We're going to build a single-station thermoformer for heavy cut sheet, 5 x 7 ft, about twelve a year. The buyers are trade moulders making vehicle panels, tanks and covers: short runs, a different mould every few days, sheet sizes changing with the job, one operator loading and unloading from one end. Moulds go up to 1,524 x 2,134 mm. Tooling weighs up to 800 kg below the sheet and 500 kg above it, and a sheet up to 45 kg. Parts are drawn down as much as 600 mm, and the soft sheet can sag 400 mm before it's ready. Heat has to be adjustable in patches no bigger than 350 mm square. Once hot, the sheet must be over the mould within 5 s, and both tools should move at 200 mm/s or better.

It goes into ordinary halls: a plot of 10.5 x 4.5 m, 7 m under the roof, no pit, 10 t at most. The hall gives us 480 V three-phase with 166 kW connected, air at 6 bar, mould water and a 315 mm extraction duct overhead. Nobody may be able to walk in while things move, and a power cut mustn't leave a sheet cooking in the oven.

I want it out of the door for $170,000 in parts and labour. We're steel fabricators: good at cutting and welding, but we can't machine a large frame after it's welded, and we have two fitters per machine. Twelve a year won't pay for special tooling either.

---

## What the mould and the soft sheet ask for

The sheet line sits 2,052 mm above the floor. A 600 mm cavity needs a mould about 650 mm high. With the lower face at 515 mm, its rim stands at 1,165 mm. The drawn part hangs to about 1,450 mm, so it leaves the mould with 280 mm to spare.

The lower platen is estimated at 940 kg with its drive. With an 800 kg mould that is 1,740 kg, or 17 kN. The upper platen, at 460 kg plus a 500 kg tool, weighs 9.4 kN. When it presses with 14.7 kN of air force, the lower drive holds 17 + 9.4 + 14.7 = 41 kN.

Vacuum is the largest force: 2.13 x 1.52 m x 80 kPa = 260 kN. No platen drive should hold that, so each mould needs a closed box of its own and the force stays inside it.

## One line instead of a carousel

The sheet car is 3,060 x 2,080 mm. Three such frames on a carousel sweep a circle of about 6.7 m, and the plot is 4.5 m wide. Moving the oven over a fixed sheet would drag 154 kW of heater cable back and forth. So bay, forming tower and oven stand in one line, and only the car travels along it.

## Lifting from the floor without a pit

A cylinder with 1,219 mm of stroke cannot stand under a face that comes down to 515 mm. Instead the lower platen climbs four fixed rack posts, 76 mm across. One 7.5 kW gearmotor under the grid turns a cross shaft, two bevel boxes and two side shafts with four pinions, module 5, 30 teeth. One shaft train keeps the corners together; four motors would need four inverters.

The motor gives 41 N m x 54 x 0.85 / 0.075 m = 25 kN against 17 kN of weight. The pressing load is more than its 37 kN peak, so the brake has to hold it: 100 N m x 54 / 0.075 m = 72 kN. Each bevel box then carries 41 / 2 x 0.075 = 1.5 kN m, above its 1.3 rating but below its 1.95 peak. Taking only the 39.5 mm left beside the keyway, the cross shaft sees about 128 MPa of shear in C45. Each pinion loads its flange bearing with 11 to 13 kN. It overhangs that bearing by 98 mm, which bends the side shaft with 1.1 kN m, about 120 MPa at the bearing.

Bronze bushes above and below each pinion take the tooth separating force inside the corner housing. Six bars of 60 x 100 x 5 tube form the grid. With 32 kN spread over them they see about 46 MPa.

## Air above, because of the price

There is headroom over the upper platen, so two air cylinders of 125 mm bore replace a second gearmotor, inverter and brake. They lift 12.8 kN against 9.4. At 254 mm/s each takes about 1,140 l/min of free air going up and 1,310 going down, through its own 1,400 l/min valve.

Air alone does not keep a platen level. Four pinions on fixed racks, joined by shafts, do. If one rod lock grips while the other cylinder still presses, the racks take (7.4 x 2.46 + 9.4 x 1.23) / 3.18 = 9.4 kN. On pinions of 45 mm radius that puts 0.42 kN m through each bevel box, whose peak is 0.54. The cylinders' stroke of 1,819 mm ends with the levellers' arms 13 mm above the car; 10 mm more would leave 3, too little over a frame that is never machined.

Two head beams of 80 x 120 x 5 tube carry the cylinders. Each sees 3.7 kN at 580 mm from its support, about 36 MPa.

## Carrying and gripping a hot sheet

Two roller chains pull the car, driven by one 1.5 kW gearmotor behind the oven. It gives 1.8 kN for about 345 kg. At 740 mm/s, with ramps of 1 m/s², the 2,450 mm from oven to mould takes 4.1 s.

Only the left track guides the car, with 1 mm of play each way. The right rollers float by 9 mm, because a car 200 K hotter than its tracks grows about 8 mm across.

The clamp frame is aluminium 6061: its bars and base plates weigh about 130 kg, and would weigh nearly three times that in steel. It hangs on six screws and is changed with the sheet size. Aluminium 130 K hotter than the car grows 6 mm across the frame, where plain holes for the screws would leave 1.5. So each screw has a sleeve in a 26 mm hole, and the frame slides on the washers. Its corners move out by 5 mm and have room for 6; cold, it can lie 2 mm off the middle, where the mould has 18 to spare. Sixteen cylinders close hinged jaws from below. Each presses 1,178 N x 32 / 48 = 785 N on the sheet, through 48 pointed screws in all.

## Heat in patches, and a bank that drops

Sixteen bought quartz cassettes of 9.6 kW lie in two stainless boxes. Each has six zones of about 300 x 300 mm. The lower bank starts 290 mm under the sheet for even heating and sinks another 300 mm as the sheet sags. Its cylinder pushes 7.4 kN against 3.3 kN of weight. Cassettes are fast at one end and slide at the other.

## A frame that is never machined

Tower, oven frame and bay frames are sawn S235 tube and laser-cut plate, welded and painted. Columns of 80 x 180 x 6 tube weigh 23 kg/m; solid bar would weigh 113 and spend the 10 t quickly.

Accuracy comes from fitting. Post sockets are welded where the posts stand in the finished platen, the platens' gearboxes sit on shims, and rack brackets have slots. Bush caps shift 1 mm before tightening. Thin walls get flush nuts.

Turning, milling and gear cutting are done on loose pieces: sockets and bushes, racks, 42CrMo4 pinions and keyed C45 shafts. The chain and drive guards and the console are cut and folded sheet. None of it needs special tooling. Gearboxes, bearings, cylinders, chains, heaters and switchgear are bought.

## Vacuum, cables and hoses

A 127 m³/h pump empties two tanks, about 3.5 m³ together. A full-size cavity 600 mm deep holds 1.95 m³ of air. With the sheet drawn in, that air brings tanks pumped to 0.05 bar up to 0.05 + 1.95 / 3.5 = 0.61 bar, and the pump needs well over a minute to bring it to 0.2.

Cables to the front run in a tray along the left side. The lower platen's vacuum hose lies loose on the floor and is drawn up with it. It could trip the operator, so a rail of two bars, 40 and 1,110 mm above the floor, fences it off along the machine's right side and across the corner of the bay that it cuts. The lower bar also holds the hose back when the platen comes down and pushes it out. A reel feeds the clamps with air taken ahead of the dump valve, so an emergency stop does not drop the sheet.

## Building and service

The tower is welded first. The lower platen is built with its drive and posts, timed, lifted in, and only then are its sockets welded. The upper platen, oven and bay frames, heaters, car, chains, hose rail, cabinet and portal follow, then the wiring. Oven side panels come off singly with their wool. Jack screws tension the chains.

## Check against the brief

The model below still lacks several things that this text calls for, above all the third vacuum tank, the lift trolley and the smaller clamp frames. All of them hold up its release.

**Size:** met but for the third tank, at 9.43 m long, 4.2 m wide over tray and hose rail, and 6.17 m high, against 10.5 x 4.5 x 7 m, without a pit. **Mass:** to be weighed; estimates without the third tank run from 7.5 to 8.4 t against 10.

**Mould area:** met; the clamp opening leaves 18 and 23 mm a side round a mould of 2,134 x 1,524 mm. **Draw:** met in height; missed in vacuum for a full-size mould 600 mm deep, at 0.61 bar where 0.2 is wanted. A third tank of the same 1.75 m³, pumped to 0.05 bar and opened when the first two are shut off, must finish the draw. With 0.4 m³ left in cavity, box and hose it gives (0.4 x 0.61 + 1.75 x 0.05) / 2.15 = 0.15 bar, which is to be tested; where it can stand, and what it adds to mass and price, has to be worked out. **Tool and sheet loads:** the weights are within the drives' ratings; full pressing uses the bevel boxes' peak rating and is to be tested. The gearmotor's own gearbox then carries 41 x 0.075 = 3.1 kN m, for which its maker's rating must be obtained. **Sag:** there is room for about 565 mm, down to the sill of the oven's mouth, against 400, but the light barrier that calls the car out sees the sheet at about 220 mm, so a delay after it must be added to the PLC's program, and is to be tested. **Heat patches:** met, about 300 mm against 350. **Transfer:** met by calculation, 4.1 s against 5. **Tool speed:** 254 mm/s below against 200, met; above, to be tested with the 500 kg tool.

**Supply:** met for 480 V, air at 6 bar, water couplings and a 315 mm spigot. Power is missed when all runs at once: heaters 153.6, drives and pump 12, fans 0.3 and controls 0.24 make 166.1 kW before motor losses, against 166. The PLC must hold back some heater zones while the platen drive runs. **Sheet changes:** missed but for the full size; each size needs its own clamp frame, and only that one is designed. The smaller ones must be drawn for the same six screws, each at its own cost. **Mould changes:** not shown; how 800 kg gets through the gate and onto the lower platen, and 500 kg up under the other, has to be worked out. **One operator:** missed as drawn; loading is from the gate end, but lifting a 45 kg sheet into the frame needs a trolley that is not included. A lift trolley that raises sheets to 2,052 mm, takes the parts down, and bears the clamp frame while its screws are undone, must be delivered and priced with the machine. It must also tip that frame on edge, clear of the hose rail, for at 2.04 m across it cannot pass the gate flat; to be tested. **Access:** the gate switch stops motion and a scanner bars restart; to be validated. **Power cut:** a battery runs the car out and the lower bank sinks; to be tested. **Cost and fitters' hours:** not costed; parts and the two fitters' labour must be added up against $170,000 before release. One lower motor, air above and stock sections serve it. **Volume and tooling:** met; twelve a year need no special tools.

Weak spots remain. The hose rail stops 0.3 m short of the tower's sill, and there the vacuum hose lies open on the floor. The water hoses lie open for about 1.1 m along the sill, where they can trip whoever changes a mould. Both stretches need a guard that lets the hoses move, still to be drawn. The chain fork has 0.2 mm in its comb, the oven guide carriers 0.3 mm under their washers, and the long jaws 1 mm of end play. Some short screws have no lock and must get threadlocker. Laser-cut guards and panels need deburring by hand. The folded gate leaves about 1.7 m, so a full sheet enters end first. The clamp hoses slope across the bay above the sheet, which limits parts formed upward.

design.py (build123d, millimetres) builds the pieces and their assembly, and ends with product, the parts list, where each made piece names the folder of its shop programs. Its other words: bodies: what moves as one, the first standing still; joins: how the copies of a body hold; joints: a tree, each at 0 in the pose drawn; stops: copies that meet at the end of a range; loops: pins that close a linkage; couples: gears, screws, belts and cables; cables: drawn only; order: each copy with the way it comes from, and how far; show: about six seconds of the product at work; bends: pressed aside as the other moves; yearly: how many are made in a year; spec: the ratings, loads, sizes and flows of such a product; drives: what moves each axis; tools: tool points with their payload. Part 1 of 7:

FILE: design.py
"""Single-station thermoformer for cut sheet, 5 x 7 ft: guard portal, load bay, forming tower and oven in one line."""

import math
from collections import defaultdict, namedtuple
from contextlib import contextmanager

from build123d import *


# ================================================================ sizes
# Stock sections: width, height, wall, corner radius
BEAM = (80, 180, 6, 12)
SILL = (100, 200, 6, 12)
UPRIGHT = (100, 100, 5, 10)
FRAME_TUBE = (80, 80, 4, 8)
TOP_TUBE = (80, 120, 5, 10)
KNEE = (50, 50, 4, 8)
PLATEN_SIDE = (200, 150, 6, 12)
PLATEN_BAR = (60, 100, 5, 10)
GRID_TUBE = (60, 80, 5, 10)
UPPER_END = (60, 120, 5, 10)
UPPER_SIDE = (100, 80, 5, 10)
HOUSING = (120, 120, 8, 16)
LIGHT_TUBE = (60, 60, 4, 8)
PORTAL_POST = (60, 80, 4, 8)
HEADER = (80, 40, 4, 8)
BRACE = (40, 40, 3, 6)
GATE_TUBE = (30, 30, 2.5, 5)
TRACK = (80, 45, 8)  # channel: back, flange, wall
GATE_TRACK = (50, 25, 4)
SHEET_T, CAP_T, PLATE_T, THICK_T = 2, 6, 10, 20
LEAD_IN = 0.4  # the chamfer on the ends of shafts and rods

# Tower
FOOT, FOOT_T, ANCHOR_D = (250, 300), 12, 19
SMALL_FOOT = (200, 200)
INSIDE_X, TOWER_Y, TOWER_H = 1770, 1240, 4100
FRAME_X = INSIDE_X + BEAM[0] / 2
OUTSIDE_X = INSIDE_X + BEAM[0]
COLUMN_Y = TOWER_Y - BEAM[1] / 2
COLUMN_TOP = TOWER_H - CAP_T
BEAM_Y = TOWER_Y - BEAM[0] / 2
NAME_BEAM_Z, TOP_BEAM_Z, MOUTH_BEAM_Z = 3300, COLUMN_TOP - BEAM[1] / 2, 1075
TIE_LENGTH = 2 * (TOWER_Y - BEAM[1])
TIE_Z = (2430, 3430, 3970)
SILL_X, SILL_Y = INSIDE_X - SILL[0], 875
SILL_Z, SILL_TOP = FOOT_T + SILL[1] / 2, FOOT_T + SILL[1]
POST_PAD = (500, 245)
UPRIGHT_X = 1580
SIDE_PANEL, SIDE_PANEL_TOP, PANEL_GLAND = 2200, 1420, (-900, 1110)
HEAD_Y, HEAD_Z = 150, TIE_Z[2] + BEAM[1] / 2
CYLINDER_PAD = (200, 380)
MOUTH_LOW, MOUTH_HIGH, OVEN_H = 1480, 2260, 2920
DUCT, DUCT_Z = (60, 150, 2, 4), 2945

# Lower platen
LOWER_FACE, LOWER_STROKE = 600, (-85, 1134)  # the working stroke; a switch watches each end
CREEP = 50  # before each end of the stroke, where its switch holds the inverter to 50 mm/s
OVERTRAVEL, POST_BUFFER = 10, (95, 15)  # free run beyond the stroke, and the rings that end it
LOWER_RANGE = (LOWER_STROKE[0] - OVERTRAVEL, LOWER_STROKE[1] + OVERTRAVEL)  # at the lowest, the vacuum hose still has room between apron and sill
POST_X, POST_Y, POST_D = 1345, 757, 76
HOUSING_Z = (190, 595)
POST_TOP = HOUSING_Z[1] + LOWER_RANGE[1] + POST_BUFFER[1]
SOCKET_H = HOUSING_Z[0] + LOWER_RANGE[0] - POST_BUFFER[1] - FOOT_T
POST_PLATE = (335, 100)
BUSH_OD, BUSH_L, BUSH_FLANGE = 85, 50, (100, 5)
WINDOW_R = 85
HOUSING_CAP, HOUSING_FLANGE_T, HOUSING_FLANGE_BORE = 116, 12, 92
CAP_BOLTS, CAP_HOLE, CAP_COUNTERBORE = 86, 10, (15, 9)  # the caps can shift by 1 each way, to line up on the post
GRID_PITCH, BAR_PITCH = 420, 328
BAR_Y = [BAR_PITCH * (k - 2.5) for k in range(6)]
APRON, APRON_T, APRON_NOTCH = (2410, 235), 12, (765, 820, 45)
PLATEN_X = POST_X - HOUSING[0] / 2
PLATEN_Y = POST_Y - HOUSING[0] / 2
PLATEN_SIDE_Z = 515
HANGER_T = 15
TOOL_BOLT, GRID_BOSS_D = 16, 32
EDGE_BOSS_X = [GRID_PITCH * k for k in (-2.5, -1.5, 1.5, 2.5)]  # in the edge bars, where the clamps stand clear of a mould of 2134 x 1524
POST_PIN, POST_PIN_Z = (12, 90), 34
MODULE, TEETH, FACE_WIDTH, HUB = 5, 30, 50, (80, 20)
RACK_LINE, ROOT_R = POST_D / 2 - MODULE, 0.6
SHAFT_X, SHAFT_Z, SHAFT_D = POST_X - RACK_LINE - MODULE * TEETH / 2, 310, 45
RACK_GAPS = (-9, 78)  # counted from the pinion's height
SHAFT_END = POST_Y + 40
CROSS_END, GEARMOTOR_X = 1043, 420
BIG_KEY = (14, 9, 5.5, 3.8)  # DIN 6885: width, height, depth in the shaft, depth in the hub
SMALL_KEY = (8, 7, 4, 3.3)  # DIN 6885
KEYS = {"Long key": (BIG_KEY, 160), "Coupling key": (BIG_KEY, 80), "Big key": (BIG_KEY, 56), "Leveller key": (SMALL_KEY, 63), "Small key": (SMALL_KEY, 36)}  # section, length
KEY_SETBACK = 3  # from a shaft's end
PINION_KEY_Y = SHAFT_END - KEYS["Big key"][1] / 2 - KEY_SETBACK
BEARING_BOLTS, SMALL_BEARING_BOLTS, BEARING_WASHER_T = 105, 117, 2.5  # UCF209, UCFL206: holes of 16 for M14
GEARMOTOR_BOLTS, BEVEL_BOLTS, BEVEL_BOLTS_X = (150, 180), 170, (-85, 25)
GEARBOX_PAD, BEVEL_PAD, BEVEL_PAD_X = (260, 388), (270, 220), 1265
SHIM_T = 2  # under each gearbox; it is changed for the one that lets the shaft turn free
Gearbox = namedtuple("Gearbox", "half foot sleeve shaft wheel key end")  # half the case, axis to feet, hollow shaft, shafts, the bevel wheels' radii, the input's key and its end
BEVEL_BOX = Gearbox(105, 108, 65, SHAFT_D, (48, 70), "Coupling key", SHAFT_X - CROSS_END - 2)
BIG_COUPLING, SMALL_COUPLING = (80, 121, 170), (52, 76, 140)  # hub, sleeve, length
PIPE = (60.3, 3.6)  # 2-inch pipe
PORT_AT, PORT_L = (100, BAR_Y[2] + (PLATEN_BAR[0] + PIPE[0]) / 2), 130  # near the middle, so that every mould covers it
PORT_SEAL_T, PORT_SQUEEZE = 8, 1.5  # the mould's base presses the seal flush
PORT_TOP = LOWER_FACE + PORT_SQUEEZE - PORT_SEAL_T

# Upper platen
UPPER_FACE, UPPER_RANGE = 2285, (-180, 1639)  # at the lowest, the levellers' arms are 13 above the car
UPPER_END_L, UPPER_END_Z = 2740, 2360
ROD_X, ROD_D, BORE = 1230, 45, 125
ROD_PAD, ROD_PAD_T, ROD_THREAD = 80, 25, 24
CYLINDER_E, CYLINDER_BOLTS, LOCK_L, END_CAP_L, PISTON_L = 140, 110, 130, 50, 50
LEVEL_X, LEVEL_Y, LEVEL_Z, LEVEL_D = 1545, 890, 2400, 30
LEVEL_MODULE, LEVEL_WIDTH, LEVEL_HUB = 3, 30, (52, 24)
GUIDE_DISC, GUIDE_DISC_BOLTS, GUIDE_PLAY = (116, 6), 68, 0.5  # a flange on each pinion runs beside its rack, and guides the platen front to back
LEVEL_END = LEVEL_Y + LEVEL_WIDTH / 2 + LEVEL_HUB[1]
LEVEL_KEY_Y = LEVEL_END - KEYS["Small key"][1] / 2 - KEY_SETBACK
LEVEL_CROSS_Y, LEVEL_CROSS_END = 420, 1401
LEVEL_BOX = Gearbox(70, -70, 44, LEVEL_D, (32, 46), "Leveller key", LEVEL_X - LEVEL_CROSS_END - 2)
LEVEL_BOX_BOLTS, LEVEL_ARM = 104, (160, 15)
LEVEL_BRACKET_SCREWS = [(x, z) for x in (20, 62) for z in (2, 62)]  # from the end beam's end, and below the shaft
LEVEL_RACK, LEVEL_RACK_Z = (50, 30), (2197, 4055)
LEVEL_RACK_X = LEVEL_X + LEVEL_MODULE * (TEETH / 2 - 1) + LEVEL_RACK[0] / 2
BRACKET_T, RACK_BRACKET, RACK_SCREW_X, RACK_SCREWS = 12, (170, 80), 8, 40
TOWER_MESH = (TIE_LENGTH, TIE_Z[0] - BEAM[1] / 2 - SIDE_PANEL_TOP)

# Side frames, track and chains
FRAME_END = 3710
RAIL_L = FRAME_END - FRAME_TUBE[0] / 2 - TOWER_Y - PLATE_T
RAIL_Y = TOWER_Y + PLATE_T + RAIL_L / 2
LOW_RAIL_Z, MID_RAIL_Z, TOP_RAIL_Z, ROOF_RAIL_Z = 110, 1180, 2270, OVEN_H - FRAME_TUBE[1] / 2
BAY_H = TOP_RAIL_Z + TOP_TUBE[1] / 2
TRACK_X, TRACK_Z, TRACK_END = 1690, 2160, 3318
TRACK_L = TRACK_END - TOWER_Y - 1
TRACK_HANGER = (INSIDE_X - TRACK_X, 175)
GUIDE_LIP = (5, 15)  # along the left track, which alone guides the car sideways
FISHPLATE, FISHPLATE_SCREWS = (140, 50), (20, 50)  # across each joint of the track
KNEE_ANGLE, KNEE_L = 30, 204
CHAIN_X, CHAIN_Z, CHAIN_PITCH, CHAIN_TEETH = 1610, 2025, 19.05, 20  # ANSI 60
CHAIN_R = CHAIN_PITCH / 2 / math.sin(math.pi / CHAIN_TEETH)
CHAIN_SECTION, CHAIN_ROLLER_D = (26, 18.1), 11.9  # ANSI 60: over the pins, over the inner plates
IDLER_Y, IDLER_SPACER = -3150, (40, 11.5)
TENSION_LUG, TENSION_LUG_Y, JACK_SCREW = (36, 30), 50, (10, 80)
DRIVE_Y = IDLER_Y + 370 * CHAIN_PITCH
CAR_SHAFT, SPROCKET_HUB, CAR_GEARBOX_W = (135, 1798), (80, 55), 140
FORK_SLOT, PRONG, COMB_ROLLERS = (-9.5, 18), 12, 6  # about the chain's middle
SHAFT_GUARD, SHAFT_GUARD_BOLTS, COLLAR_SCREWS = (100, 100, 2, 4), 120, 150
DRIVE_GUARD, DRIVE_GUARD_BACK = (255, 320, 243), 100  # width, height, depth; behind the shaft
GUARD, GUARD_Z, GUARD_SAG = (210, 405, 320), 2060, 50
BAY_MESH = (2395, 990, 20, 2)  # length, height, pitch, wire
MESH_CLIP, MESH_CLIP_Y = (50, 25, 4), {LOW_RAIL_Z: (-2830, -2460), MID_RAIL_Z: (-2460,)}  # on the rails, behind the mesh's frame
STRIP, STRIP_Y, STRIP_Z = (40, 60, 3, 6), (-3250, -400), 2330
SWITCH_Y = (-3170, -2530)
SPARE_Y, SPARE_Z, SPARE_BAR, SPARE_CROSS = (-3215, -1980), (635, 1020), (45, 35, 3), (150, 40, 4)
PIN_X, PIN_ARM_Z, PIN_D, PIN_STROKE, PIN_TIP, PIN_GUIDE = -1340, 2420, 25, 160, 2055, (90, 90, 70)
TRACK_HANGER_Y, STRIP_SCREW_Y, SPARE_CROSS_Y = (1400, 2150, 2900), (-3050, -2300, -1550), (-2870, -2150)
PIN_PLATE, VALVE_ISLAND_X, JUNCTION_Z, AIR_UNIT_Z, WATER_X, WATER_Y = (100, 445), -1675, 1468, 1020, 620, -1380

# Sheet car
OVEN_Y, LOAD_Y = 2450, -2300
CAR_X, CAR_Y, CAR_Z = 1490, 1000, 2080
CAR_TOP = CAR_Z + 1.5 * FRAME_TUBE[1]
PIN_GUIDE_Z = CAR_TOP + 5
ROLLER_Y, ROLLER_D, AXLE_D, AXLE_L, BUFFER_D = 600, 60, 36, 92, 60
ROLLER_TREAD, FLOATING_TREAD = (4, 39), (9, 31)  # from the axle's end. Left: 1 of play to lip and web. Right: 9 to the web, for a car 200 K warmer than the track
ROLLER_Z = TRACK_Z - TRACK[0] / 2 + TRACK[2] + ROLLER_D / 2
STUD_X, STUD = (-1250, 0, 1250), (45, 59)
OPENING = (1085, 785)  # half sizes, for a mould of 2134 x 1524; each size of sheet has its own frame, hung on the six studs
CLAMP_BAR, CLAMP_DEPTH, BASE_T = (40, 90), 195, 8
FRAME_SLEEVE, FRAME_WASHER = (18, 2.5, BASE_T + CLAMP_BAR[1] + 1), (35, 5)  # at each stud, where the aluminium frame hangs on the washer with 1 of play, and slides as it grows with heat
FRAME_HOLE, FRAME_HOLE_IN = 26, 1.7  # round each sleeve; cold, it stands so far toward the frame's middle each way
SHEET_Z, SHEET_GAUGE, SHEET_GRIP = CAR_TOP - FRAME_TUBE[1] - STUD[1] - FRAME_SLEEVE[2] + CLAMP_BAR[1], 4, 20  # the sheet's top, which lies up against the clamp bases
CLAMP_X = ((-900, -450, 0, 450, 900), (-450, 0, 450))  # along the long and the short bars
PIVOT, PIVOT_D, LEVER_R, LEVER_PIN_D, EYE_Y = (56, 16), 12, 32, 12, 28
CLAMP_STROKE, CLAMP_SPARE = 47, 3  # of the cylinder's 50: to open from the sheet as drawn, and left for the points to sink in
JAW, JAW_SHORT_BY, LEVER_T, EYE_W = (30, 10), 45, 8, 16
GRIPPER, GRIPPER_OUT, GRIPPER_Y, GRIPPER_PITCH = (6, 12), 3, 8, 150  # pointed screws in the jaws, which bite into the sheet
SHEET_STOP, SHEET_STOP_IN = (22, 36, 40), 20  # from the opening at its foot and at its tip, and its height; from the corner

# Oven
HEATER_BOX = (2480, 1900, 230)
LOWER_BOX_Z, UPPER_BOX_Z = 1520, 2520
BOX_END_T, BEARER_Y, SPINE_Y = 4, 800, 600
CASSETTE, CASSETTE_PITCH, CASSETTES = (298, 1800, 70), 302, 8
WALL_PANEL, ROOF_PANEL, WOOL_T = (1180, OVEN_H - MID_RAIL_Z + 40), (1180, 2590), 50
SIDE_WALL_H, SIDE_WALL_SCREW_Z = OVEN_H - MID_RAIL_Z, MID_RAIL_Z + 20  # the side panels come off singly, each with its wool
PANEL_HANDLE, PANEL_HANDLE_Z = (160, 50, 12), 1500
OVEN_MESH_Z, MESH_EDGE, MESH_SCREW_Y = (120, 1175), 25, (-1100, 0, 1100)  # the guards under the side walls
FLUE_D, FLUE_H = 315, 100  # for the plant's extraction
SAG_EYE_Z, PYROMETER_Z = 1830, 2420
CASSETTE_WASHER = (6, 10, 3.3, 20, 2)  # shoulder washers, under which a slot can slide: screw, neck across and long, flange across and thick
CARRIER_WASHER, CASSETTE_SLIDE = (8, 14, 12.3, 26, 3), 16
CARRIER, CARRIER_SCREWS, CARRIER_SLIDE = (150, 170), (100, 124), 8  # the bushes follow the guide rods as the box grows with heat
BUSH_BOLT_CIRCLE = 78  # LMK40L
PANEL_SCREWS, WIREWAY_L, WIREWAY_SCREWS = 1040, 2360, (-1000, 0, 1000)
WIREWAY_SLOT, WIREWAY_WASHER = 12, (6.4, 12, 1.6)  # the middle screw locates the wireway, the outer two stand in slots; bore, outside, thickness
LIFT_STROKE, LIFT_BEAM_Y, LIFT_BEAM_Z, GUIDE_X, GUIDE_D, GUIDE_L = 300, 130, 1150, 900, 40, 600
ROOF_BEAM_Z, BANK_HANGER_X, BANK_HANGER_D = 2840, 1000, 30
TANK_D, TANK_L, TANK_T, TANK_Y, TANK_Z, DISH = 900, 2600, 6, (1870, 3100), 650, 180
SADDLE_X, SADDLE_W, NOZZLE_L, VALVE_OUTLET = 900, 640, 80, (85, 80)
OUTRIGGER_X, OUTRIGGER_L = (-1500, -300, 700, 1200), 500
CABINET, CABINET_AT, FEED_AT = (1600, 450, 1700), (-900, 4015, 150), (600, 113)
MOUNTING_SCREWS = (CABINET[0] / 2 - 85, CABINET[2] / 2 - 95)  # the cabinet's four bosses, from its middle
MOUNTING_HOLE, MOUNTING_WASHER = 11, (8.4, 23, 4)  # the plate can shift by 1.5 each way on its M8 screws; bore, outside, thickness
FILTER_FAN, FILTER_FAN_Z, FILTER_FAN_BOLTS = (220, 95), 600, 244  # housing across and deep; over the cabinet's floor
BOARD, BOARD_HOLES = (150, 80, 1.6), [(x, y) for x in (-70, 0, 70) for y in (-35, 35)]
BOARD_GROUP_X, BOARD_EDGE_Y = 35, 34  # its terminal blocks
EARTH_X = -490
FAN_X, FAN_D, FAN_TILT, FAN_FOOT = 700, 400, 28, (215, -125)  # aimed at the part; its screws
ENTRY_SLOT, ENTRY_PLATE, ENTRY_Y = (1000, 100), (1040, 136, 15), -150  # in the cabinet's floor
ROOF_GLANDS = {"Motor gland": (20, 12, (240, 45)), "Encoder gland": (16, 7, (300, 75))}  # thread, cable, place on the cabinet's roof
DOOR, DOOR_HINGE, DOOR_HINGE_Z = (CABINET[0] / 2 - 3, CABINET[2] - 6), (14, 40, 8), 600  # knuckle across and long, pin
REAR_STOP_AT = (120, 1200)  # on the cabinet's side
TRAY, TRAY_X, TRAY_Z, TRAY_BRACKET = (200, 35, 2380), -1975, 88, (225, 60)  # along the outside of the left frames
HOSE_RAIL_X, HOSE_RAIL_Y, HOSE_RAIL_Z, HOSE_RAIL_BRACKET = 2100, (-2000, 1900), (80, 1150), (270, 60)  # two bars, whose tops hang at these heights; the vacuum hose cannot slip under the lower one
BAY_RAIL_L, BAY_RAIL_POST, BAY_BRACKET_Y = 1080, (1200, -1280), -1860  # across the corner of the bay
TRAVEL_SWITCH_Z = (PLATEN_SIDE_Z - PLATEN_SIDE[1] / 2 + LOWER_STROKE[0] + CREEP, PLATEN_SIDE_Z + PLATEN_SIDE[1] / 2 + LOWER_STROKE[1] - CREEP)
INSIDE_STOP_Z, TWO_HAND_Z, SCANNER_Z = 1250, 1200, 300
HANDLE_SHAFT_Z = 60  # of the main switch, over the mounting plate

# Portal, gate and console
PORTAL_Y, PORTAL_X, INNER_POST_X, HEADER_Z = -4130, 1750, -1340, 2395
HEADER_X = (-1780, 1860)
GATE_TRACK_X, TRACK_SLOT = (-1300, 1720), 20
TRACK_SPACERS, TRACK_SPACER_L, TRACK_SPACER_PITCH = 7, 40, 490  # between the two channels' upper flanges, where they set the slot
TIE_Z_PORTAL, BRACE_Z = 2295, 2280
GATE_Z, LEAF_W, HALF_LEAF_W, LEAF_ANGLE, SHUT_ANGLE = (60, 2300), 536, 261, 72, 7
GATE_H, GATE_MID = GATE_Z[1] - GATE_Z[0], sum(GATE_Z) / 2
KNUCKLE, HINGE_Z, HINGE_H = (5, 19), (365, 1990), 60  # the pin stands so far beyond a leaf's edge and off its middle
GATE_MESH = (25, 2.5)  # pitch, wire
HANDLE_D, HANDLE_L, HANDLE_OUT, HANDLE_R, HANDLE_PAD = 14, 900, 45, 22, (24, 76, 5)
TROLLEY_L, TROLLEY_WHEEL, GATE_BUFFER_D = 96, (38, 14), 56
KEEPER, KEEPER_Z, GATE_SWITCH_Z = (155, 44), 578, 650
FIXED_PANEL_X, FIXED_PANEL_Z, PANEL_TAB_Z = (-1690, -1380), (150, 2150), (490, 1855)
FIXED_PANEL = (FIXED_PANEL_X[1] - FIXED_PANEL_X[0], FIXED_PANEL_Z[1] - FIXED_PANEL_Z[0])
CONSOLE_PLATE, CONSOLE_PLATE_X, CONSOLE_SCREW_X = (360, 480, 8), -1610, (-1690, -1460)
SIDE_PANEL_X, GATE_SWITCH_REACH, MAGNET_GAP = 1730, 50, 0.5
CONSOLE_AT, CONSOLE, CONSOLE_APRON, CONSOLE_SLOPE = (-1335, -4410, 975), (465, 620), 72, 33
DESK_LEDGE, DESK_SCREW_X, DESK_SCREW_Y = (16, 6), 260, (-280, 0, 280)
REEL_AT, REEL_D = (-895, -1500, 3285), 410

PITCH = {3: 0.5, 4: 0.7, 5: 0.8, 6: 1, 8: 1.25, 10: 1.5, 12: 1.75, 14: 2, 16: 2, 20: 2.5, 24: 3}
CLEARANCE = {3: 3.4, 4: 4.5, 5: 5.5, 6: 6.6, 8: 9, 10: 11, 12: 13.5, 14: 16, 16: 17.5}
SCREW_LENGTHS = (10, 12, 16, 20, 25, 30, 35, 40, 45, 50)
# Flush nuts for thin walls, by their thread: hole, length, where the thread starts
NUTS = {"Rivet nut": {4: (6, 11, 5), 5: (7, 13, 6), 6: (9, 17, 9), 8: (11, 20, 10)}, "Weld nut": {8: (14, 12, 0), 10: (16, 14, 0), 12: (20, 16, 0)}}

# Turned outlines: radius, height
SOCKET_R, SOCKET_BORE_R = 47.5, POST_D / 2 + 0.15
SOCKET_PROFILE = [(SOCKET_BORE_R, 0), (SOCKET_R - 1, 0), (SOCKET_R, 1), (SOCKET_R, SOCKET_H - 1), (SOCKET_R - 1, SOCKET_H), (SOCKET_BORE_R + 1, SOCKET_H), (SOCKET_BORE_R, SOCKET_H - 1)]
BUSH_R, BUSH_BORE_R, FLANGE_R = BUSH_OD / 2 + 0.045, POST_D / 2 + 0.15, BUSH_FLANGE[0] / 2  # pressed in by 0.09, which leaves 0.22 of the 0.3 of play
BUSH_PROFILE = [(BUSH_BORE_R + 1, 0), (FLANGE_R - 0.5, 0), (FLANGE_R, 0.5), (FLANGE_R, BUSH_FLANGE[1]), (BUSH_R, BUSH_FLANGE[1]),
                (BUSH_R, BUSH_L - 2), (BUSH_R - 0.7, BUSH_L), (BUSH_BORE_R + 1, BUSH_L), (BUSH_BORE_R, BUSH_L - 1), (BUSH_BORE_R, 1)]


def pinion_profile(module, width, hub, bore):
    tip, length = module * (TEETH / 2 + 1), width + hub[1]
    return [(bore / 2 + 1, 0), (tip - 1, 0), (tip, 1), (tip, width - 1), (tip - 1, width), (hub[0] / 2, width), (hub[0] / 2, length - 1), (hub[0] / 2 - 1, length),
            (bore / 2 + 1, length), (bore / 2, length - 1), (bore / 2, 1)]


# ================================================================ features that many pieces share
UP, RIGHT, BACK = Vector(0, 0, 1), Vector(1, 0, 0), Vector(0, 1, 0)
DOWN, LEFT, FRONT = -UP, -RIGHT, -BACK
SIDES = (-1, 1)
CORNERS = [(s, e) for s in SIDES for e in SIDES]
STANDING = (Align.CENTER, Align.CENTER, Align.MIN)
HANGING = (Align.CENTER, Align.CENTER, Align.MAX)

Bore = namedtuple("Bore", "at way d depth tapped sunk", defaults=[0])  # sunk: the diameter of its countersink
HOLES = defaultdict(list)  # each piece's screw holes in its own coordinates: the screws that pass through it place them
KEYWAYS = defaultdict(set)  # each shaft's keyways, as place and length: its keys place them


def sin(degrees):
    return math.sin(math.radians(degrees))


def cos(degrees):
    return math.cos(math.radians(degrees))


def tan(degrees):
    return math.tan(math.radians(degrees))


def drill(piece, blind=False):
    """Cuts the piece's screw holes. In solid metal a tapped hole has its pilot, two pitches deeper, and the drill's point."""
    sizes = defaultdict(list)
    for hole in HOLES[piece]:
        sizes[hole.d, hole.depth, hole.tapped].append(Plane(hole.at, z_dir=hole.way))
    for (d, depth, tapped), planes in sizes.items():
        with Locations(*planes):
            Cylinder(d / 2, depth, align=STANDING, mode=Mode.SUBTRACT)
            if blind and tapped:
                pilot, deeper = (d - PITCH[d]) / 2, depth + 2 * PITCH[d]
                Cylinder(pilot, deeper, align=STANDING, mode=Mode.SUBTRACT)
                with Locations((0, 0, deeper)):
                    Cone(pilot, 0, pilot * tan(31), align=STANDING, mode=Mode.SUBTRACT)
    countersink(piece)


def countersink(piece):
    for hole in [hole for hole in HOLES[piece] if hole.sunk]:
        with Locations(Plane(hole.at, z_dir=hole.way)):
            Cone(hole.sunk / 2, 0, hole.sunk / 2, align=STANDING, mode=Mode.SUBTRACT)


def tube(piece, section, length, mitres=(0, 0)):
    """A sawn hollow section along Z, about its middle. A mitre moves that end along Z by its tangent times X."""
    width, height, wall, radius = section
    with BuildPart() as part:
        with BuildSketch():
            RectangleRounded(width, height, radius)
            RectangleRounded(width - 2 * wall, height - 2 * wall, radius - wall, mode=Mode.SUBTRACT)
        extrude(amount=length / 2 + (width if any(mitres) else 0), both=True)
        if any(mitres):
            split(bisect_by=Plane((0, 0, -length / 2), z_dir=(-sin(mitres[0]), 0, cos(mitres[0]))), keep=Keep.TOP)
            split(bisect_by=Plane((0, 0, length / 2), z_dir=(-sin(mitres[1]), 0, cos(mitres[1]))), keep=Keep.BOTTOM)
        drill(piece)
    return part.part


def channel(piece, section, length):
    """A sawn channel along Z, its back on the axis and its flanges toward +Y."""
    back, flange, wall = section
    with BuildPart() as part:
        with BuildSketch():
            Rectangle(back, flange, align=(Align.CENTER, Align.MIN))
            with Locations((0, wall)):
                Rectangle(back - 2 * wall, flange, align=(Align.CENTER, Align.MIN), mode=Mode.SUBTRACT)
        extrude(amount=length / 2, both=True)
        drill(piece)
    return part.part


def flat_bar(piece, section, length):
    with BuildPart() as part:
        Box(*section, length)
        drill(piece, blind=True)
    return part.part


def pipe(d, wall, length):
    with BuildPart() as part:
        Cylinder(d / 2, length)
        Hole(d / 2 - wall)
    return part.part


def rod(piece, d, length, lead_in=LEAD_IN, key=None):
    """A round bar along Z, about its middle, with chamfered ends and sunk keyways toward +X."""
    with BuildPart() as part:
        Cylinder(d / 2, length)
        if lead_in:
            chamfer(part.edges().filter_by(GeomType.CIRCLE), lead_in)
        if key:
            with BuildSketch(Plane.YZ.offset(d / 2 - key[2])):
                for z, key_length in KEYWAYS[piece]:
                    with Locations((0, z)):
                        SlotOverall(key_length, key[0], rotation=90)
            extrude(amount=key[1], mode=Mode.SUBTRACT)
        drill(piece, blind=True)
    return part.part


def plate(piece, thickness, outline, radius=0, holes=(), slots=(), windows=()):
    """A cut plate about its middle plane. outline: width and height, or corners. holes: x, y, d. slots: x, y, length, width, angle. windows: x, y, width, height."""
    with BuildPart() as part:
        with BuildSketch() as blank:
            if isinstance(outline, list):
                Polygon(*outline, align=None)
            else:
                Rectangle(*outline)
            if radius:
                fillet(blank.vertices(), radius)
            for x, y, d in {*holes, *((round(h.at.X, 3), round(h.at.Y, 3), h.d) for h in HOLES[piece] if h.way.Z)}:
                with Locations((x, y)):
                    Circle(d / 2, mode=Mode.SUBTRACT)
            for x, y, length, width, angle in slots:
                with Locations((x, y)):
                    SlotOverall(length, width, rotation=angle, mode=Mode.SUBTRACT)
            for x, y, width, height in windows:
                with Locations((x, y)):
                    RectangleRounded(width, height, 4, mode=Mode.SUBTRACT)
        extrude(amount=thickness / 2, both=True)
        for hole in [hole for hole in HOLES[piece] if not hole.way.Z]:
            boss(hole.at, hole.way, hole.d, hole.depth, Mode.SUBTRACT)
        countersink(piece)
    return part.part


def folded(piece, legs, width, windows=()):
    """Sheet bent up by right angles, width along Y. legs: the outer sizes of the left leg, the base and the right leg. The inner radius is one thickness."""
    left, base, right = legs
    path = [(-base / 2, left)] * bool(left) + [(-base / 2, 0), (base / 2, 0)] + [(base / 2, right)] * bool(right)
    inner = [(x - math.copysign(SHEET_T, x) * bool(left if x < 0 else right), z or SHEET_T) for x, z in path]
    with BuildPart() as part:
        with BuildSketch(Plane.XZ) as section:
            Polygon(*path, *inner[::-1], align=None)
            for z, radius in ((0, 2 * SHEET_T), (SHEET_T, SHEET_T)):
                fillet([v for v in section.vertices() if abs(v.Y - z) < 0.01 and (left if v.X < 0 else right)], radius)
        extrude(amount=width / 2, both=True)
        for x, y, across, along in windows:
            with BuildSketch():
                with Locations((x, y)):
                    RectangleRounded(across, along, 4) if across != along else Circle(across / 2)
            extrude(amount=SHEET_T, mode=Mode.SUBTRACT)
        drill(piece)
    return part.part


def turned(profile, piece=None):
    with BuildPart() as part:
        with BuildSketch(Plane.XZ):
            Polygon(*profile, align=None)
        revolve(axis=Axis.Z)
        drill(piece, blind=True)
    return part.part


def rack_gap(module, high):
    """A rack's tooth gap about the pitch line, 20 degrees, open toward +X as far as high."""
    half, deep = math.pi * module / 4, 1.25 * module
    with BuildSketch() as gap:
        Polygon((high, half + high * tan(20)), (-deep, half - deep * tan(20)), (-deep, deep * tan(20) - half), (high, -half - high * tan(20)), align=None)
        fillet(gap.vertices().group_by(Axis.X)[0], ROOT_R)
    return gap.sketch


def pinion(piece, module, width, hub, bore, key):
    """A spur pinion, 20 degrees, with a tooth and the keyway toward +X."""
    pitch = module * TEETH / 2
    base, root, tip = pitch * cos(20), pitch - 1.25 * module, pitch + 1.1 * module
    involute = lambda r: math.tan(math.acos(base / r)) - math.acos(base / r)
    half_gap = lambda r: (math.pi / 2 + 0.06) / TEETH - involute(pitch) + involute(r)  # backlash of 0.06 modules
    start = pitch - 0.85 * module
    radii = [start + (tip - start) * k / 5 for k in range(6)]
    flanks = [[(r * math.cos(half_gap(r)), side * r * math.sin(half_gap(r))) for r in radii] for side in SIDES]
    with BuildSketch() as gap:
        with BuildLine():
            for flank in flanks:
                Spline(*flank)
            floor = flanks[1][0][1] - 0.11 * module
            Polyline(flanks[0][0], (root, -floor), (root, floor), flanks[1][0])
            Line(flanks[0][-1], flanks[1][-1])
        make_face()
        fillet(gap.vertices().group_by(Axis.X)[0], 0.3 * module)
    with BuildPart() as part:
        add(turned(pinion_profile(module, width, hub, bore)))
        with BuildSketch():
            with PolarLocations(0, TEETH, start_angle=180 / TEETH):
                add(gap.sketch)
        extrude(amount=width, mode=Mode.SUBTRACT)
        Box(bore / 2 + key[3], key[0], width + hub[1], align=(Align.MIN, Align.CENTER, Align.MIN), mode=Mode.SUBTRACT)
        drill(piece, blind=True)
    return part.part


def block(x, y, z, mode=Mode.ADD, radius=0):
    """Adds a box between the given pairs of coordinates, with rounded edges along Z."""
    solid = Solid.make_box(x[1] - x[0], y[1] - y[0], z[1] - z[0], Plane((x[0], y[0], z[0])))
    add(solid.fillet(radius, solid.edges().filter_by(Axis.Z)) if radius else solid, mode=mode)


def boss(start, way, d, length, mode=Mode.ADD):
    """Adds a cylinder from start along way."""
    with Locations(Plane(start, z_dir=way)):
        Cylinder(d / 2, length, align=STANDING, mode=mode)


def wire_mesh(width, height, pitch, wire, edge=0, piece=None):
    """Welded wire mesh about its middle plane, in a folded edge strip if it has one. Its wires are square"""
    bar = lambda w, h, x, y, z, t=wire: Solid.make_box(w, h, t, Plane((x - w / 2, y - h / 2, z)))
    steps = lambda size: [(k - (size // pitch - 2) / 2) * pitch for k in range(int(size // pitch) - 1)]
    wide, high = width - 2 * edge, height - 2 * edge
    wires = [bar(wire, high, x, 0, 0) for x in steps(wide)] + [bar(wide, wire, 0, y, -wire) for y in steps(high)]
    if edge:
        for s in SIDES:
            with BuildPart() as strip:
                add(bar(width, edge, 0, s * (height - edge) / 2, -2 * wire, 4 * wire))
                drill(piece)
            wires.append(strip.solid())
        wires += [bar(edge, high, s * (width - edge) / 2, 0, -2 * wire, 4 * wire) for s in SIDES]
    return Compound(wires)


# ================================================================ tower
def make_tower_foot():
    return plate("Tower foot", FOOT_T, FOOT, 10, holes=[(FOOT[0] / 2 - 32, e * (FOOT[1] / 2 - 35), ANCHOR_D) for e in SIDES])


def make_post_pad():
    return plate("Post pad", FOOT_T, POST_PAD, 10, holes=[(-55, -45, ANCHOR_D)])


def make_base_side():
    return tube("Base side", SILL, 2 * (TOWER_Y - CAP_T))


def make_base_cap():
    return plate("Base cap", CAP_T, SILL[:2], SILL[3])


def make_sill():
    return tube("Sill", SILL, 2 * SILL_X)


def make_front_column():
    return tube("Front column", BEAM, COLUMN_TOP - FOOT_T)


def make_rear_column():
    return tube("Rear column", BEAM, COLUMN_TOP - FOOT_T)


def make_column_cap():
    return plate("Column cap", CAP_T, BEAM[:2], BEAM[3])


def make_cross_beam():
    return tube("Cross beam", BEAM, 2 * INSIDE_X)


def make_reel_beam():
    return tube("Reel beam", BEAM, 2 * INSIDE_X)


def make_side_tie():
    return tube("Side tie", BEAM, TIE_LENGTH)


def make_cable_duct():
    return tube("Cable duct", DUCT, TIE_LENGTH)


def make_panel_rail():
    return tube("Panel rail", FRAME_TUBE, TIE_LENGTH)


def make_tower_panel():
    return plate("Tower panel", SHEET_T, (SIDE_PANEL, SIDE_PANEL_TOP - SILL_TOP), 3)


def make_gland_panel():
    return plate("Gland panel", SHEET_T, (SIDE_PANEL, SIDE_PANEL_TOP - SILL_TOP), 3, holes=[(PANEL_GLAND[0], PANEL_GLAND[1] - (SIDE_PANEL_TOP + SILL_TOP) / 2, 32)])


def make_head_beam():
    return tube("Head beam", TOP_TUBE, 2 * (OUTSIDE_X - CAP_T))


def make_head_cap():
    return plate("Head cap", CAP_T, TOP_TUBE[:2], TOP_TUBE[3])


def make_cylinder_pad():
    return plate("Cylinder pad", THICK_T, CYLINDER_PAD, 5, holes=[(0, 0, ROD_D + 15)])


def make_upright():
    return tube("Upright", UPRIGHT, POST_TOP - THICK_T - FOOT_T)


def make_junction_upright():
    return tube("Junction upright", UPRIGHT, POST_TOP - THICK_T - FOOT_T)


def make_switch_upright():
    return tube("Switch upright", UPRIGHT, POST_TOP - THICK_T - FOOT_T)


def make_upright_cap():
    return plate("Upright cap", THICK_T, UPRIGHT[:2], UPRIGHT[3])


def make_post_socket():
    return turned(SOCKET_PROFILE, "Post socket")


def make_oven_beam():
    return tube("Oven beam", FRAME_TUBE, 2 * INSIDE_X)


def make_lintel():
    return tube("Lintel", FRAME_TUBE, 2 * INSIDE_X)


def make_front_roof_beam():
    return tube("Front roof beam", FRAME_TUBE, 2 * INSIDE_X)


def make_lower_mouth_panel():
    return plate("Lower mouth panel", SHEET_T, (2 * INSIDE_X, MOUTH_LOW - SILL_TOP), 3)


def make_upper_mouth_panel():
    return plate("Upper mouth panel", SHEET_T, (2 * INSIDE_X, OVEN_H - MOUTH_HIGH), 3)


def make_tower_track():
    return channel("Tower track", TRACK, 2 * TOWER_Y)


def make_tower_guide_lip():
    return flat_bar("Tower guide lip", GUIDE_LIP, 2 * TOWER_Y)


def make_fishplate():
    return plate("Fishplate", BRACKET_T, FISHPLATE, 5)


def make_track_hanger():
    return plate("Track hanger", PLATE_T, TRACK_HANGER, 2)


def make_knee_brace():
    return tube("Knee brace", KNEE, KNEE_L, (KNEE_ANGLE - 90, KNEE_ANGLE))


def make_rack_bracket():
    """Its slots set the rack's mesh."""
    x = LEVEL_RACK_X + RACK_SCREW_X - INSIDE_X + RACK_BRACKET[0] / 2
    return plate("Rack bracket", BRACKET_T, RACK_BRACKET, 2, slots=[(x, a * RACK_SCREWS / 2, 19, CLEARANCE[12], 0) for a in SIDES])


def make_pin_arm():
    return tube("Pin arm", TOP_TUBE, INSIDE_X + PIN_X - PIN_GUIDE[0] / 2 - BRACKET_T)


def make_pin_plate():
    return plate("Pin plate", BRACKET_T, PIN_PLATE, 5)


def make_pin_guide():
    with BuildPart() as part:
        Box(*PIN_GUIDE, align=STANDING)
        with Locations((0, 0, PIN_GUIDE[2])):
            CounterSinkHole(PIN_D / 2 + 0.05, PIN_D / 2 + 1, counter_sink_angle=90)
        drill("Pin guide", blind=True)
    return part.part


# ================================================================ lower platen and its drive
def make_rack_post():
    length, gap = POST_TOP - FOOT_T, rack_gap(MODULE, 1.2 * MODULE)
    with BuildPart() as part:
        add(rod("Rack post", POST_D, length))
        with BuildSketch(Plane.XZ):
            with Locations([(RACK_LINE, SHAFT_Z - FOOT_T - length / 2 + k * math.pi * MODULE) for k in range(RACK_GAPS[0], RACK_GAPS[1] + 1)]):
                add(gap)
        extrude(amount=POST_D / 2, both=True, mode=Mode.SUBTRACT)
    return part.part


def make_post_plate():
    return plate("Post plate", THICK_T, POST_PLATE, 10)


def make_corner_housing():
    length = HOUSING_Z[1] - HOUSING_Z[0] - 2 * (BUSH_FLANGE[1] + THICK_T + HOUSING_FLANGE_T)
    with BuildPart() as part:
        add(tube("Corner housing", HOUSING, length))
        with BuildSketch(Plane.XZ):
            with Locations((POST_X - SHAFT_X, SHAFT_Z - sum(HOUSING_Z) / 2)):
                Circle(WINDOW_R)
        extrude(amount=HOUSING[0], both=True, mode=Mode.SUBTRACT)
    return part.part


def make_housing_flange():
    return plate("Housing flange", HOUSING_FLANGE_T, HOUSING[:2], HOUSING[3], holes=[(0, 0, HOUSING_FLANGE_BORE)])


def make_housing_cap():
    """Carries a bush. It is screwed tight while it stands on its post."""
    with BuildPart() as part:
        add(plate("Housing cap", THICK_T, (HOUSING_CAP, HOUSING_CAP), 14, holes=[(0, 0, BUSH_OD)]))
        with Locations((0, 0, THICK_T / 2)), GridLocations(CAP_BOLTS, CAP_BOLTS, 2, 2):
            CounterBoreHole(CAP_HOLE / 2, CAP_COUNTERBORE[0] / 2, CAP_COUNTERBORE[1])
    return part.part


def make_post_bush():
    return turned(BUSH_PROFILE)


def make_platen_side():
    return tube("Platen side", PLATEN_SIDE, 2 * (PLATEN_Y - HANGER_T))


def make_shaft_hanger():
    """Closes the side beam and carries a flange bearing; the shaft enters its slot from below. About the shaft's axis"""
    inner, outer, slot = -77.5, PLATEN_X + PLATEN_SIDE[0] - SHAFT_X, SHAFT_D / 2 + 3
    low, top = PLATEN_SIDE_Z - PLATEN_SIDE[1] / 2 - SHAFT_Z, PLATEN_SIDE_Z + PLATEN_SIDE[1] / 2 - SHAFT_Z
    return plate("Shaft hanger", HANGER_T, [(inner, -75), (-slot, -75), (-slot, slot + 3), (slot, slot + 3), (slot, -75), (-inner, -75), (-inner, 75), (130, low),
                                            (outer, low), (outer, top), (inner, top)], 6)


def make_platen_bar():
    return tube("Platen bar", PLATEN_BAR, 2 * PLATEN_X)


def make_platen_edge_bar():
    return tube("Platen edge bar", PLATEN_BAR, APRON[0])


def make_corner_link():
    return tube("Corner link", PLATEN_BAR, BAR_Y[-1] - PLATEN_BAR[0] / 2 - PLATEN_Y)


def make_grid_spacer():
    return tube("Grid spacer", GRID_TUBE, BAR_PITCH - PLATEN_BAR[0])


def make_grid_boss():
    return rod("Grid boss", GRID_BOSS_D, GRID_TUBE[1], lead_in=0)


def make_edge_boss():
    return rod("Edge boss", GRID_BOSS_D, PLATEN_BAR[1], lead_in=0)


def make_apron():
    (length, depth), (near, far, notch) = APRON, APRON_NOTCH
    half = [(near, notch - depth), (far, -depth), (length / 2, -depth), (length / 2, 0)]
    return plate("Apron", APRON_T, half + [(-x, y) for x, y in half[::-1]], 3)


def make_gearmotor_pad():
    return plate("Gearmotor pad", HANGER_T, GEARBOX_PAD, 5)


def make_bevel_pad():
    return plate("Bevel pad", THICK_T, BEVEL_PAD, 5)


def make_gearmotor_shim():
    return plate("Gearmotor shim", SHIM_T, (GEARMOTOR_BOLTS[0] + 40, GEARMOTOR_BOLTS[1] + 30), 5)


def make_bevel_shim():
    return plate("Bevel shim", SHIM_T, (2 * BEVEL_BOX.half - 12, 2 * BEVEL_BOX.half), 5)


def make_vacuum_port():
    return pipe(*PIPE, PORT_L)


def make_platen_pinion():
    return pinion("Platen pinion", MODULE, FACE_WIDTH, HUB, SHAFT_D, BIG_KEY)


def make_side_shaft():
    return rod("Side shaft", SHAFT_D, 2 * SHAFT_END, key=BIG_KEY)


def make_cross_shaft():
    return rod("Cross shaft", SHAFT_D, 2 * CROSS_END, key=BIG_KEY)


# ================================================================ upper platen and its leveller
def make_upper_end_beam():
    return tube("Upper end beam", UPPER_END, UPPER_END_L)


def make_upper_side_beam():
    return tube("Upper side beam", UPPER_SIDE, 2 * BAR_Y[-1] - UPPER_END[0])


def make_upper_bar():
    return tube("Upper bar", GRID_TUBE, 2 * ROD_X - UPPER_SIDE[0])


def make_rod_pad():
    return plate("Rod pad", ROD_PAD_T, (ROD_PAD, ROD_PAD), 5)


def make_leveller_bracket():
    """About the shaft's axis."""
    inner = ROD_X + UPPER_SIDE[0] / 2 + 10 - LEVEL_X
    return plate("Leveller bracket", BRACKET_T, [(inner, -80), (45, -80), (45, 80), (-45, 80), (-110, 15), (inner, 15)], 6, holes=[(0, 0, LEVEL_D + 14)])


def make_leveller_arm():
    return plate("Leveller arm", LEVEL_ARM[1], (LEVEL_X + LEVEL_BOX.half - ROD_X - UPPER_SIDE[0] / 2, LEVEL_ARM[0]), 2)


def make_leveller_shim():
    return plate("Leveller shim", SHIM_T, (2 * LEVEL_BOX.half - 12, 2 * LEVEL_BOX.half), 5)


def make_guide_disc():
    with BuildPart() as part:
        Cylinder(GUIDE_DISC[0] / 2, GUIDE_DISC[1])
        Hole(LEVEL_HUB[0] / 2 + 0.15)
        drill("Guide disc")
    return part.part


def make_leveller_pinion():
    return pinion("Leveller pinion", LEVEL_MODULE, LEVEL_WIDTH, LEVEL_HUB, LEVEL_D, SMALL_KEY)


def make_leveller_shaft():
    return rod("Leveller shaft", LEVEL_D, 2 * LEVEL_END, key=SMALL_KEY)


def make_leveller_cross_shaft():
    """One of two halves, which a sleeve joins in the middle."""
    return rod("Leveller cross shaft", LEVEL_D, LEVEL_CROSS_END - 1, key=SMALL_KEY)


LEVEL_GAPS = range(math.ceil((LEVEL_RACK_Z[0] + 4 - LEVEL_Z) / math.pi / LEVEL_MODULE), int((LEVEL_RACK_Z[1] - 4 - LEVEL_Z) / math.pi / LEVEL_MODULE) + 1)


def make_leveller_rack():
    side, length = LEVEL_RACK[0] / 2, LEVEL_RACK_Z[1] - LEVEL_RACK_Z[0]
    *gap, mouth = rack_gap(LEVEL_MODULE, LEVEL_MODULE).edges().sort_by(Axis.X)
    middles = [LEVEL_Z - sum(LEVEL_RACK_Z) / 2 + k * math.pi * LEVEL_MODULE for k in LEVEL_GAPS]
    corners = [-length / 2, *(z + a * mouth.length / 2 for z in middles for a in SIDES), length / 2]
    tips = [Edge.make_line((side, low), (side, high)) for low, high in zip(corners[::2], corners[1::2])]
    back = Wire.make_polygon([(side, length / 2), (-side, length / 2), (-side, -length / 2), (side, -length / 2)], close=False)
    outline = Wire([*back.edges(), *tips, *(edge.moved(Pos(side - LEVEL_MODULE, z)) for z in middles for edge in gap)])
    holes = [Wire.make_circle(6, Plane((-RACK_SCREW_X, z + a * RACK_SCREWS / 2 - sum(LEVEL_RACK_Z) / 2))) for z in TIE_Z for a in SIDES]  # tapped M12 right through, so that one rack fits at each corner
    with BuildPart() as part:
        extrude(Plane.XZ.offset(-LEVEL_RACK[1] / 2) * Face(outline, holes), amount=LEVEL_RACK[1], dir=FRONT, clean=False)
    return part.part


# ================================================================ load bay
def make_frame_foot():
    return plate("Frame foot", FOOT_T, SMALL_FOOT, 10, holes=[(s * 70, s * 70, ANCHOR_D) for s in SIDES])


def make_left_bay_post():
    return tube("Left bay post", FRAME_TUBE, BAY_H - CAP_T - FOOT_T)


def make_right_bay_post():
    return tube("Right bay post", FRAME_TUBE, BAY_H - CAP_T - FOOT_T)


def make_post_cap():
    return plate("Post cap", CAP_T, FRAME_TUBE[:2], FRAME_TUBE[3])


def make_low_rail():
    return tube("Low rail", FRAME_TUBE, RAIL_L)


def make_left_mid_rail():
    return tube("Left mid rail", FRAME_TUBE, RAIL_L)


def make_right_mid_rail():
    return tube("Right mid rail", FRAME_TUBE, RAIL_L)


def make_top_rail():
    return tube("Top rail", TOP_TUBE, RAIL_L)


def make_switch_rail():
    return tube("Switch rail", TOP_TUBE, RAIL_L)

def make_rail_plate():
    return plate("Rail plate", PLATE_T, (FRAME_TUBE[0], FRAME_TUBE[1] + 90), 4)


def make_top_rail_plate():
    return plate("Top rail plate", PLATE_T, (TOP_TUBE[0], TOP_TUBE[1] + 90), 4)


def make_bay_track():
    return channel("Bay track", TRACK, TRACK_L)


def make_oven_track():
    return channel("Oven track", TRACK, TRACK_L)


def make_guide_lip():
    return flat_bar("Guide lip", GUIDE_LIP, TRACK_L)


def make_track_end_plate():
    return plate("Track end plate", PLATE_T, (INSIDE_X - TRACK_X, 370), 2)


def make_idler_plate():
    """About the idler's axis; the slot tensions the chain"""
    end, top = -TRACK_END - IDLER_Y, TRACK_Z + 35 - CHAIN_Z
    return plate("Idler plate", BRACKET_T, [(end, -50), (70, -50), (70, top), (end, top)], 3, slots=[(-10, 0, 57, 17, 0)])


def make_tension_lug():
    return plate("Tension lug", BRACKET_T, TENSION_LUG, 2)


def make_idler_spacer():
    return pipe(*IDLER_SPACER, TRACK_X - CHAIN_X - 10)


def make_chain_guard():
    return folded("Chain guard", (GUARD[0], GUARD[1], 0), GUARD[2], windows=[(5, 0, GUARD[1] - 70, GUARD[2] - 60)])


GUARD_FLOOR = (GUARD[0] - SHEET_T - 8, GUARD[1] - 2 * SHEET_T - 2)  # width, chord
GUARD_FLOOR_R = round(GUARD_FLOOR[1] ** 2 / 8 / GUARD_SAG + GUARD_SAG / 2)
GUARD_FLOOR_ANGLE = 2 * math.degrees(math.asin(GUARD_FLOOR[1] / 2 / (GUARD_FLOOR_R + SHEET_T)))
GUARD_SLOT = (56, 1.4)  # length, degrees
GUARD_SLOTS, GUARD_ROWS = (-62, 0, 62), [2.2 * k for k in range(-11, 12)]


def make_guard_floor():
    """A rolled, slotted sheet about Y, hanging below its axis."""
    with BuildPart() as part:
        with BuildSketch(Plane.YZ.rotated((0, GUARD_FLOOR_ANGLE / 2, 0))):
            with Locations((0, -GUARD_FLOOR_R - SHEET_T / 2)):
                Rectangle(GUARD_FLOOR[0], SHEET_T)
        revolve(axis=Axis((0, 0, 0), FRONT), revolution_arc=GUARD_FLOOR_ANGLE)
        with BuildSketch(*(Plane.YZ.rotated((0, row + GUARD_SLOT[1] / 2, 0)) for row in GUARD_ROWS)):
            with Locations([(y, -GUARD_FLOOR_R) for y in GUARD_SLOTS]):
                Rectangle(GUARD_SLOT[0], 4 * SHEET_T)
        revolve(axis=Axis((0, 0, 0), FRONT), revolution_arc=GUARD_SLOT[1], mode=Mode.SUBTRACT)
    return part.part


def make_switch_strip():
    return tube("Switch strip", STRIP, STRIP_Y[1] - STRIP_Y[0])


def make_tray_bracket():
    return plate("Tray bracket", PLATE_T, TRAY_BRACKET, 4)


def make_hose_rail_bracket():
    return plate("Hose rail bracket", PLATE_T, HOSE_RAIL_BRACKET, 4)


def make_hose_rail():
    return tube("Hose rail", BRACE, HOSE_RAIL_Y[1] - HOSE_RAIL_Y[0])


def make_bay_hose_rail():
    return tube("Bay hose rail", BRACE, BAY_RAIL_L)


def make_hose_rail_post():
    return tube("Hose rail post", BRACE, HOSE_RAIL_Z[1] - PLATE_T)


def make_hose_rail_foot():
    return plate("Hose rail foot", PLATE_T, (110, 110), 5, holes=[(s * 38, s * 38, 14) for s in SIDES])


def make_hose_rail_cap():
    return plate("Hose rail cap", CAP_T, BRACE[:2], BRACE[3])


def make_mesh_clip():
    return plate("Mesh clip", MESH_CLIP[2], MESH_CLIP[:2], 3)


def make_spare_frame_bar():
    return channel("Spare frame bar", SPARE_BAR, SPARE_Y[1] - SPARE_Y[0])


def make_spare_frame_cross_bar():
    return channel("Spare frame cross bar", SPARE_CROSS, SPARE_Z[1] - SPARE_Z[0] - SPARE_BAR[0])


def make_spare_frame_strap():
    return plate("Spare frame strap", 3, (20, MID_RAIL_Z + 15 - SPARE_Z[1] + 15), 3)


# ================================================================ sheet car and clamp frame
def make_car_side():
    return tube("Car side", FRAME_TUBE, 2 * CAR_Y + FRAME_TUBE[0])


def make_car_front_member():
    return tube("Car front member", FRAME_TUBE, 2 * CAR_X + FRAME_TUBE[0])


def make_car_rear_member():
    return tube("Car rear member", FRAME_TUBE, 2 * CAR_X + FRAME_TUBE[0])


def make_roller_plate():
    return plate("Roller plate", THICK_T, [(-60, -105), (60, -105), (30, 30), (-30, 30)], 5)


AXLE_PROFILE = [(0, 0), (AXLE_D / 2 - 1, 0), (AXLE_D / 2, 1), (AXLE_D / 2, AXLE_L - 1), (AXLE_D / 2 - 1, AXLE_L), (0, AXLE_L)]


def make_roller_axle():
    return turned(AXLE_PROFILE, "Roller axle")


def make_chain_fork():
    """Takes the chain and its comb from the side; the lower prong keeps the chain in the comb. About the chain's middle"""
    side, wide, (low, high) = CAR_X + FRAME_TUBE[0] / 2 - CHAIN_X, CHAIN_SECTION[0] / 2 + 1, FORK_SLOT
    return plate("Chain fork", THICK_T, [(side, -36), (-20, low - PRONG), (wide, low - PRONG), (wide, low), (-wide, low), (-wide, high), (wide, high), (wide, high + PRONG), (-20, high + PRONG), (side, 25)])


def make_chain_comb():
    """Stands between the chain's plates and takes six rollers. Its notch fits the fork's upper prong, which takes the pull. About the chain's middle"""
    seat, high = CHAIN_ROLLER_D + 0.3, FORK_SLOT[1]
    with BuildPart() as part:
        with BuildSketch():
            with Locations((0, -8)):
                Rectangle((COMB_ROLLERS + 1) * CHAIN_PITCH - seat, 8 + high + PRONG, align=(Align.CENTER, Align.MIN))
            with Locations((0, -10)), GridLocations(CHAIN_PITCH, 0, COMB_ROLLERS, 1):
                SlotCenterToCenter(20, seat, rotation=90, mode=Mode.SUBTRACT)
            with Locations((0, high)):
                Rectangle(THICK_T + 0.2, PRONG, align=(Align.CENTER, Align.MIN), mode=Mode.SUBTRACT)
        extrude(amount=BRACKET_T / 2, both=True)
        drill("Chain comb", blind=True)
    return part.part


def make_switch_cam():
    return plate("Switch cam", CAP_T, [(-40, -40), (40, -40), (40, 50), (15, 90), (-15, 90), (-40, 50)], 4)


def make_locating_lug():
    return plate("Locating lug", BRACKET_T, [(-60, COLUMN_Y - CAR_Y - FRAME_TUBE[0] / 2), (-35, -40), (35, -40), (60, COLUMN_Y - CAR_Y - FRAME_TUBE[0] / 2)], 4, holes=[(0, 0, PIN_D + 1)])


def make_clamp_frame_stud():
    return rod("Clamp frame stud", *STUD, lead_in=0)


def make_clamp_frame_sleeve():
    return pipe(*FRAME_SLEEVE)


CLAMP_OUT = CLAMP_DEPTH + CLAMP_BAR[0]
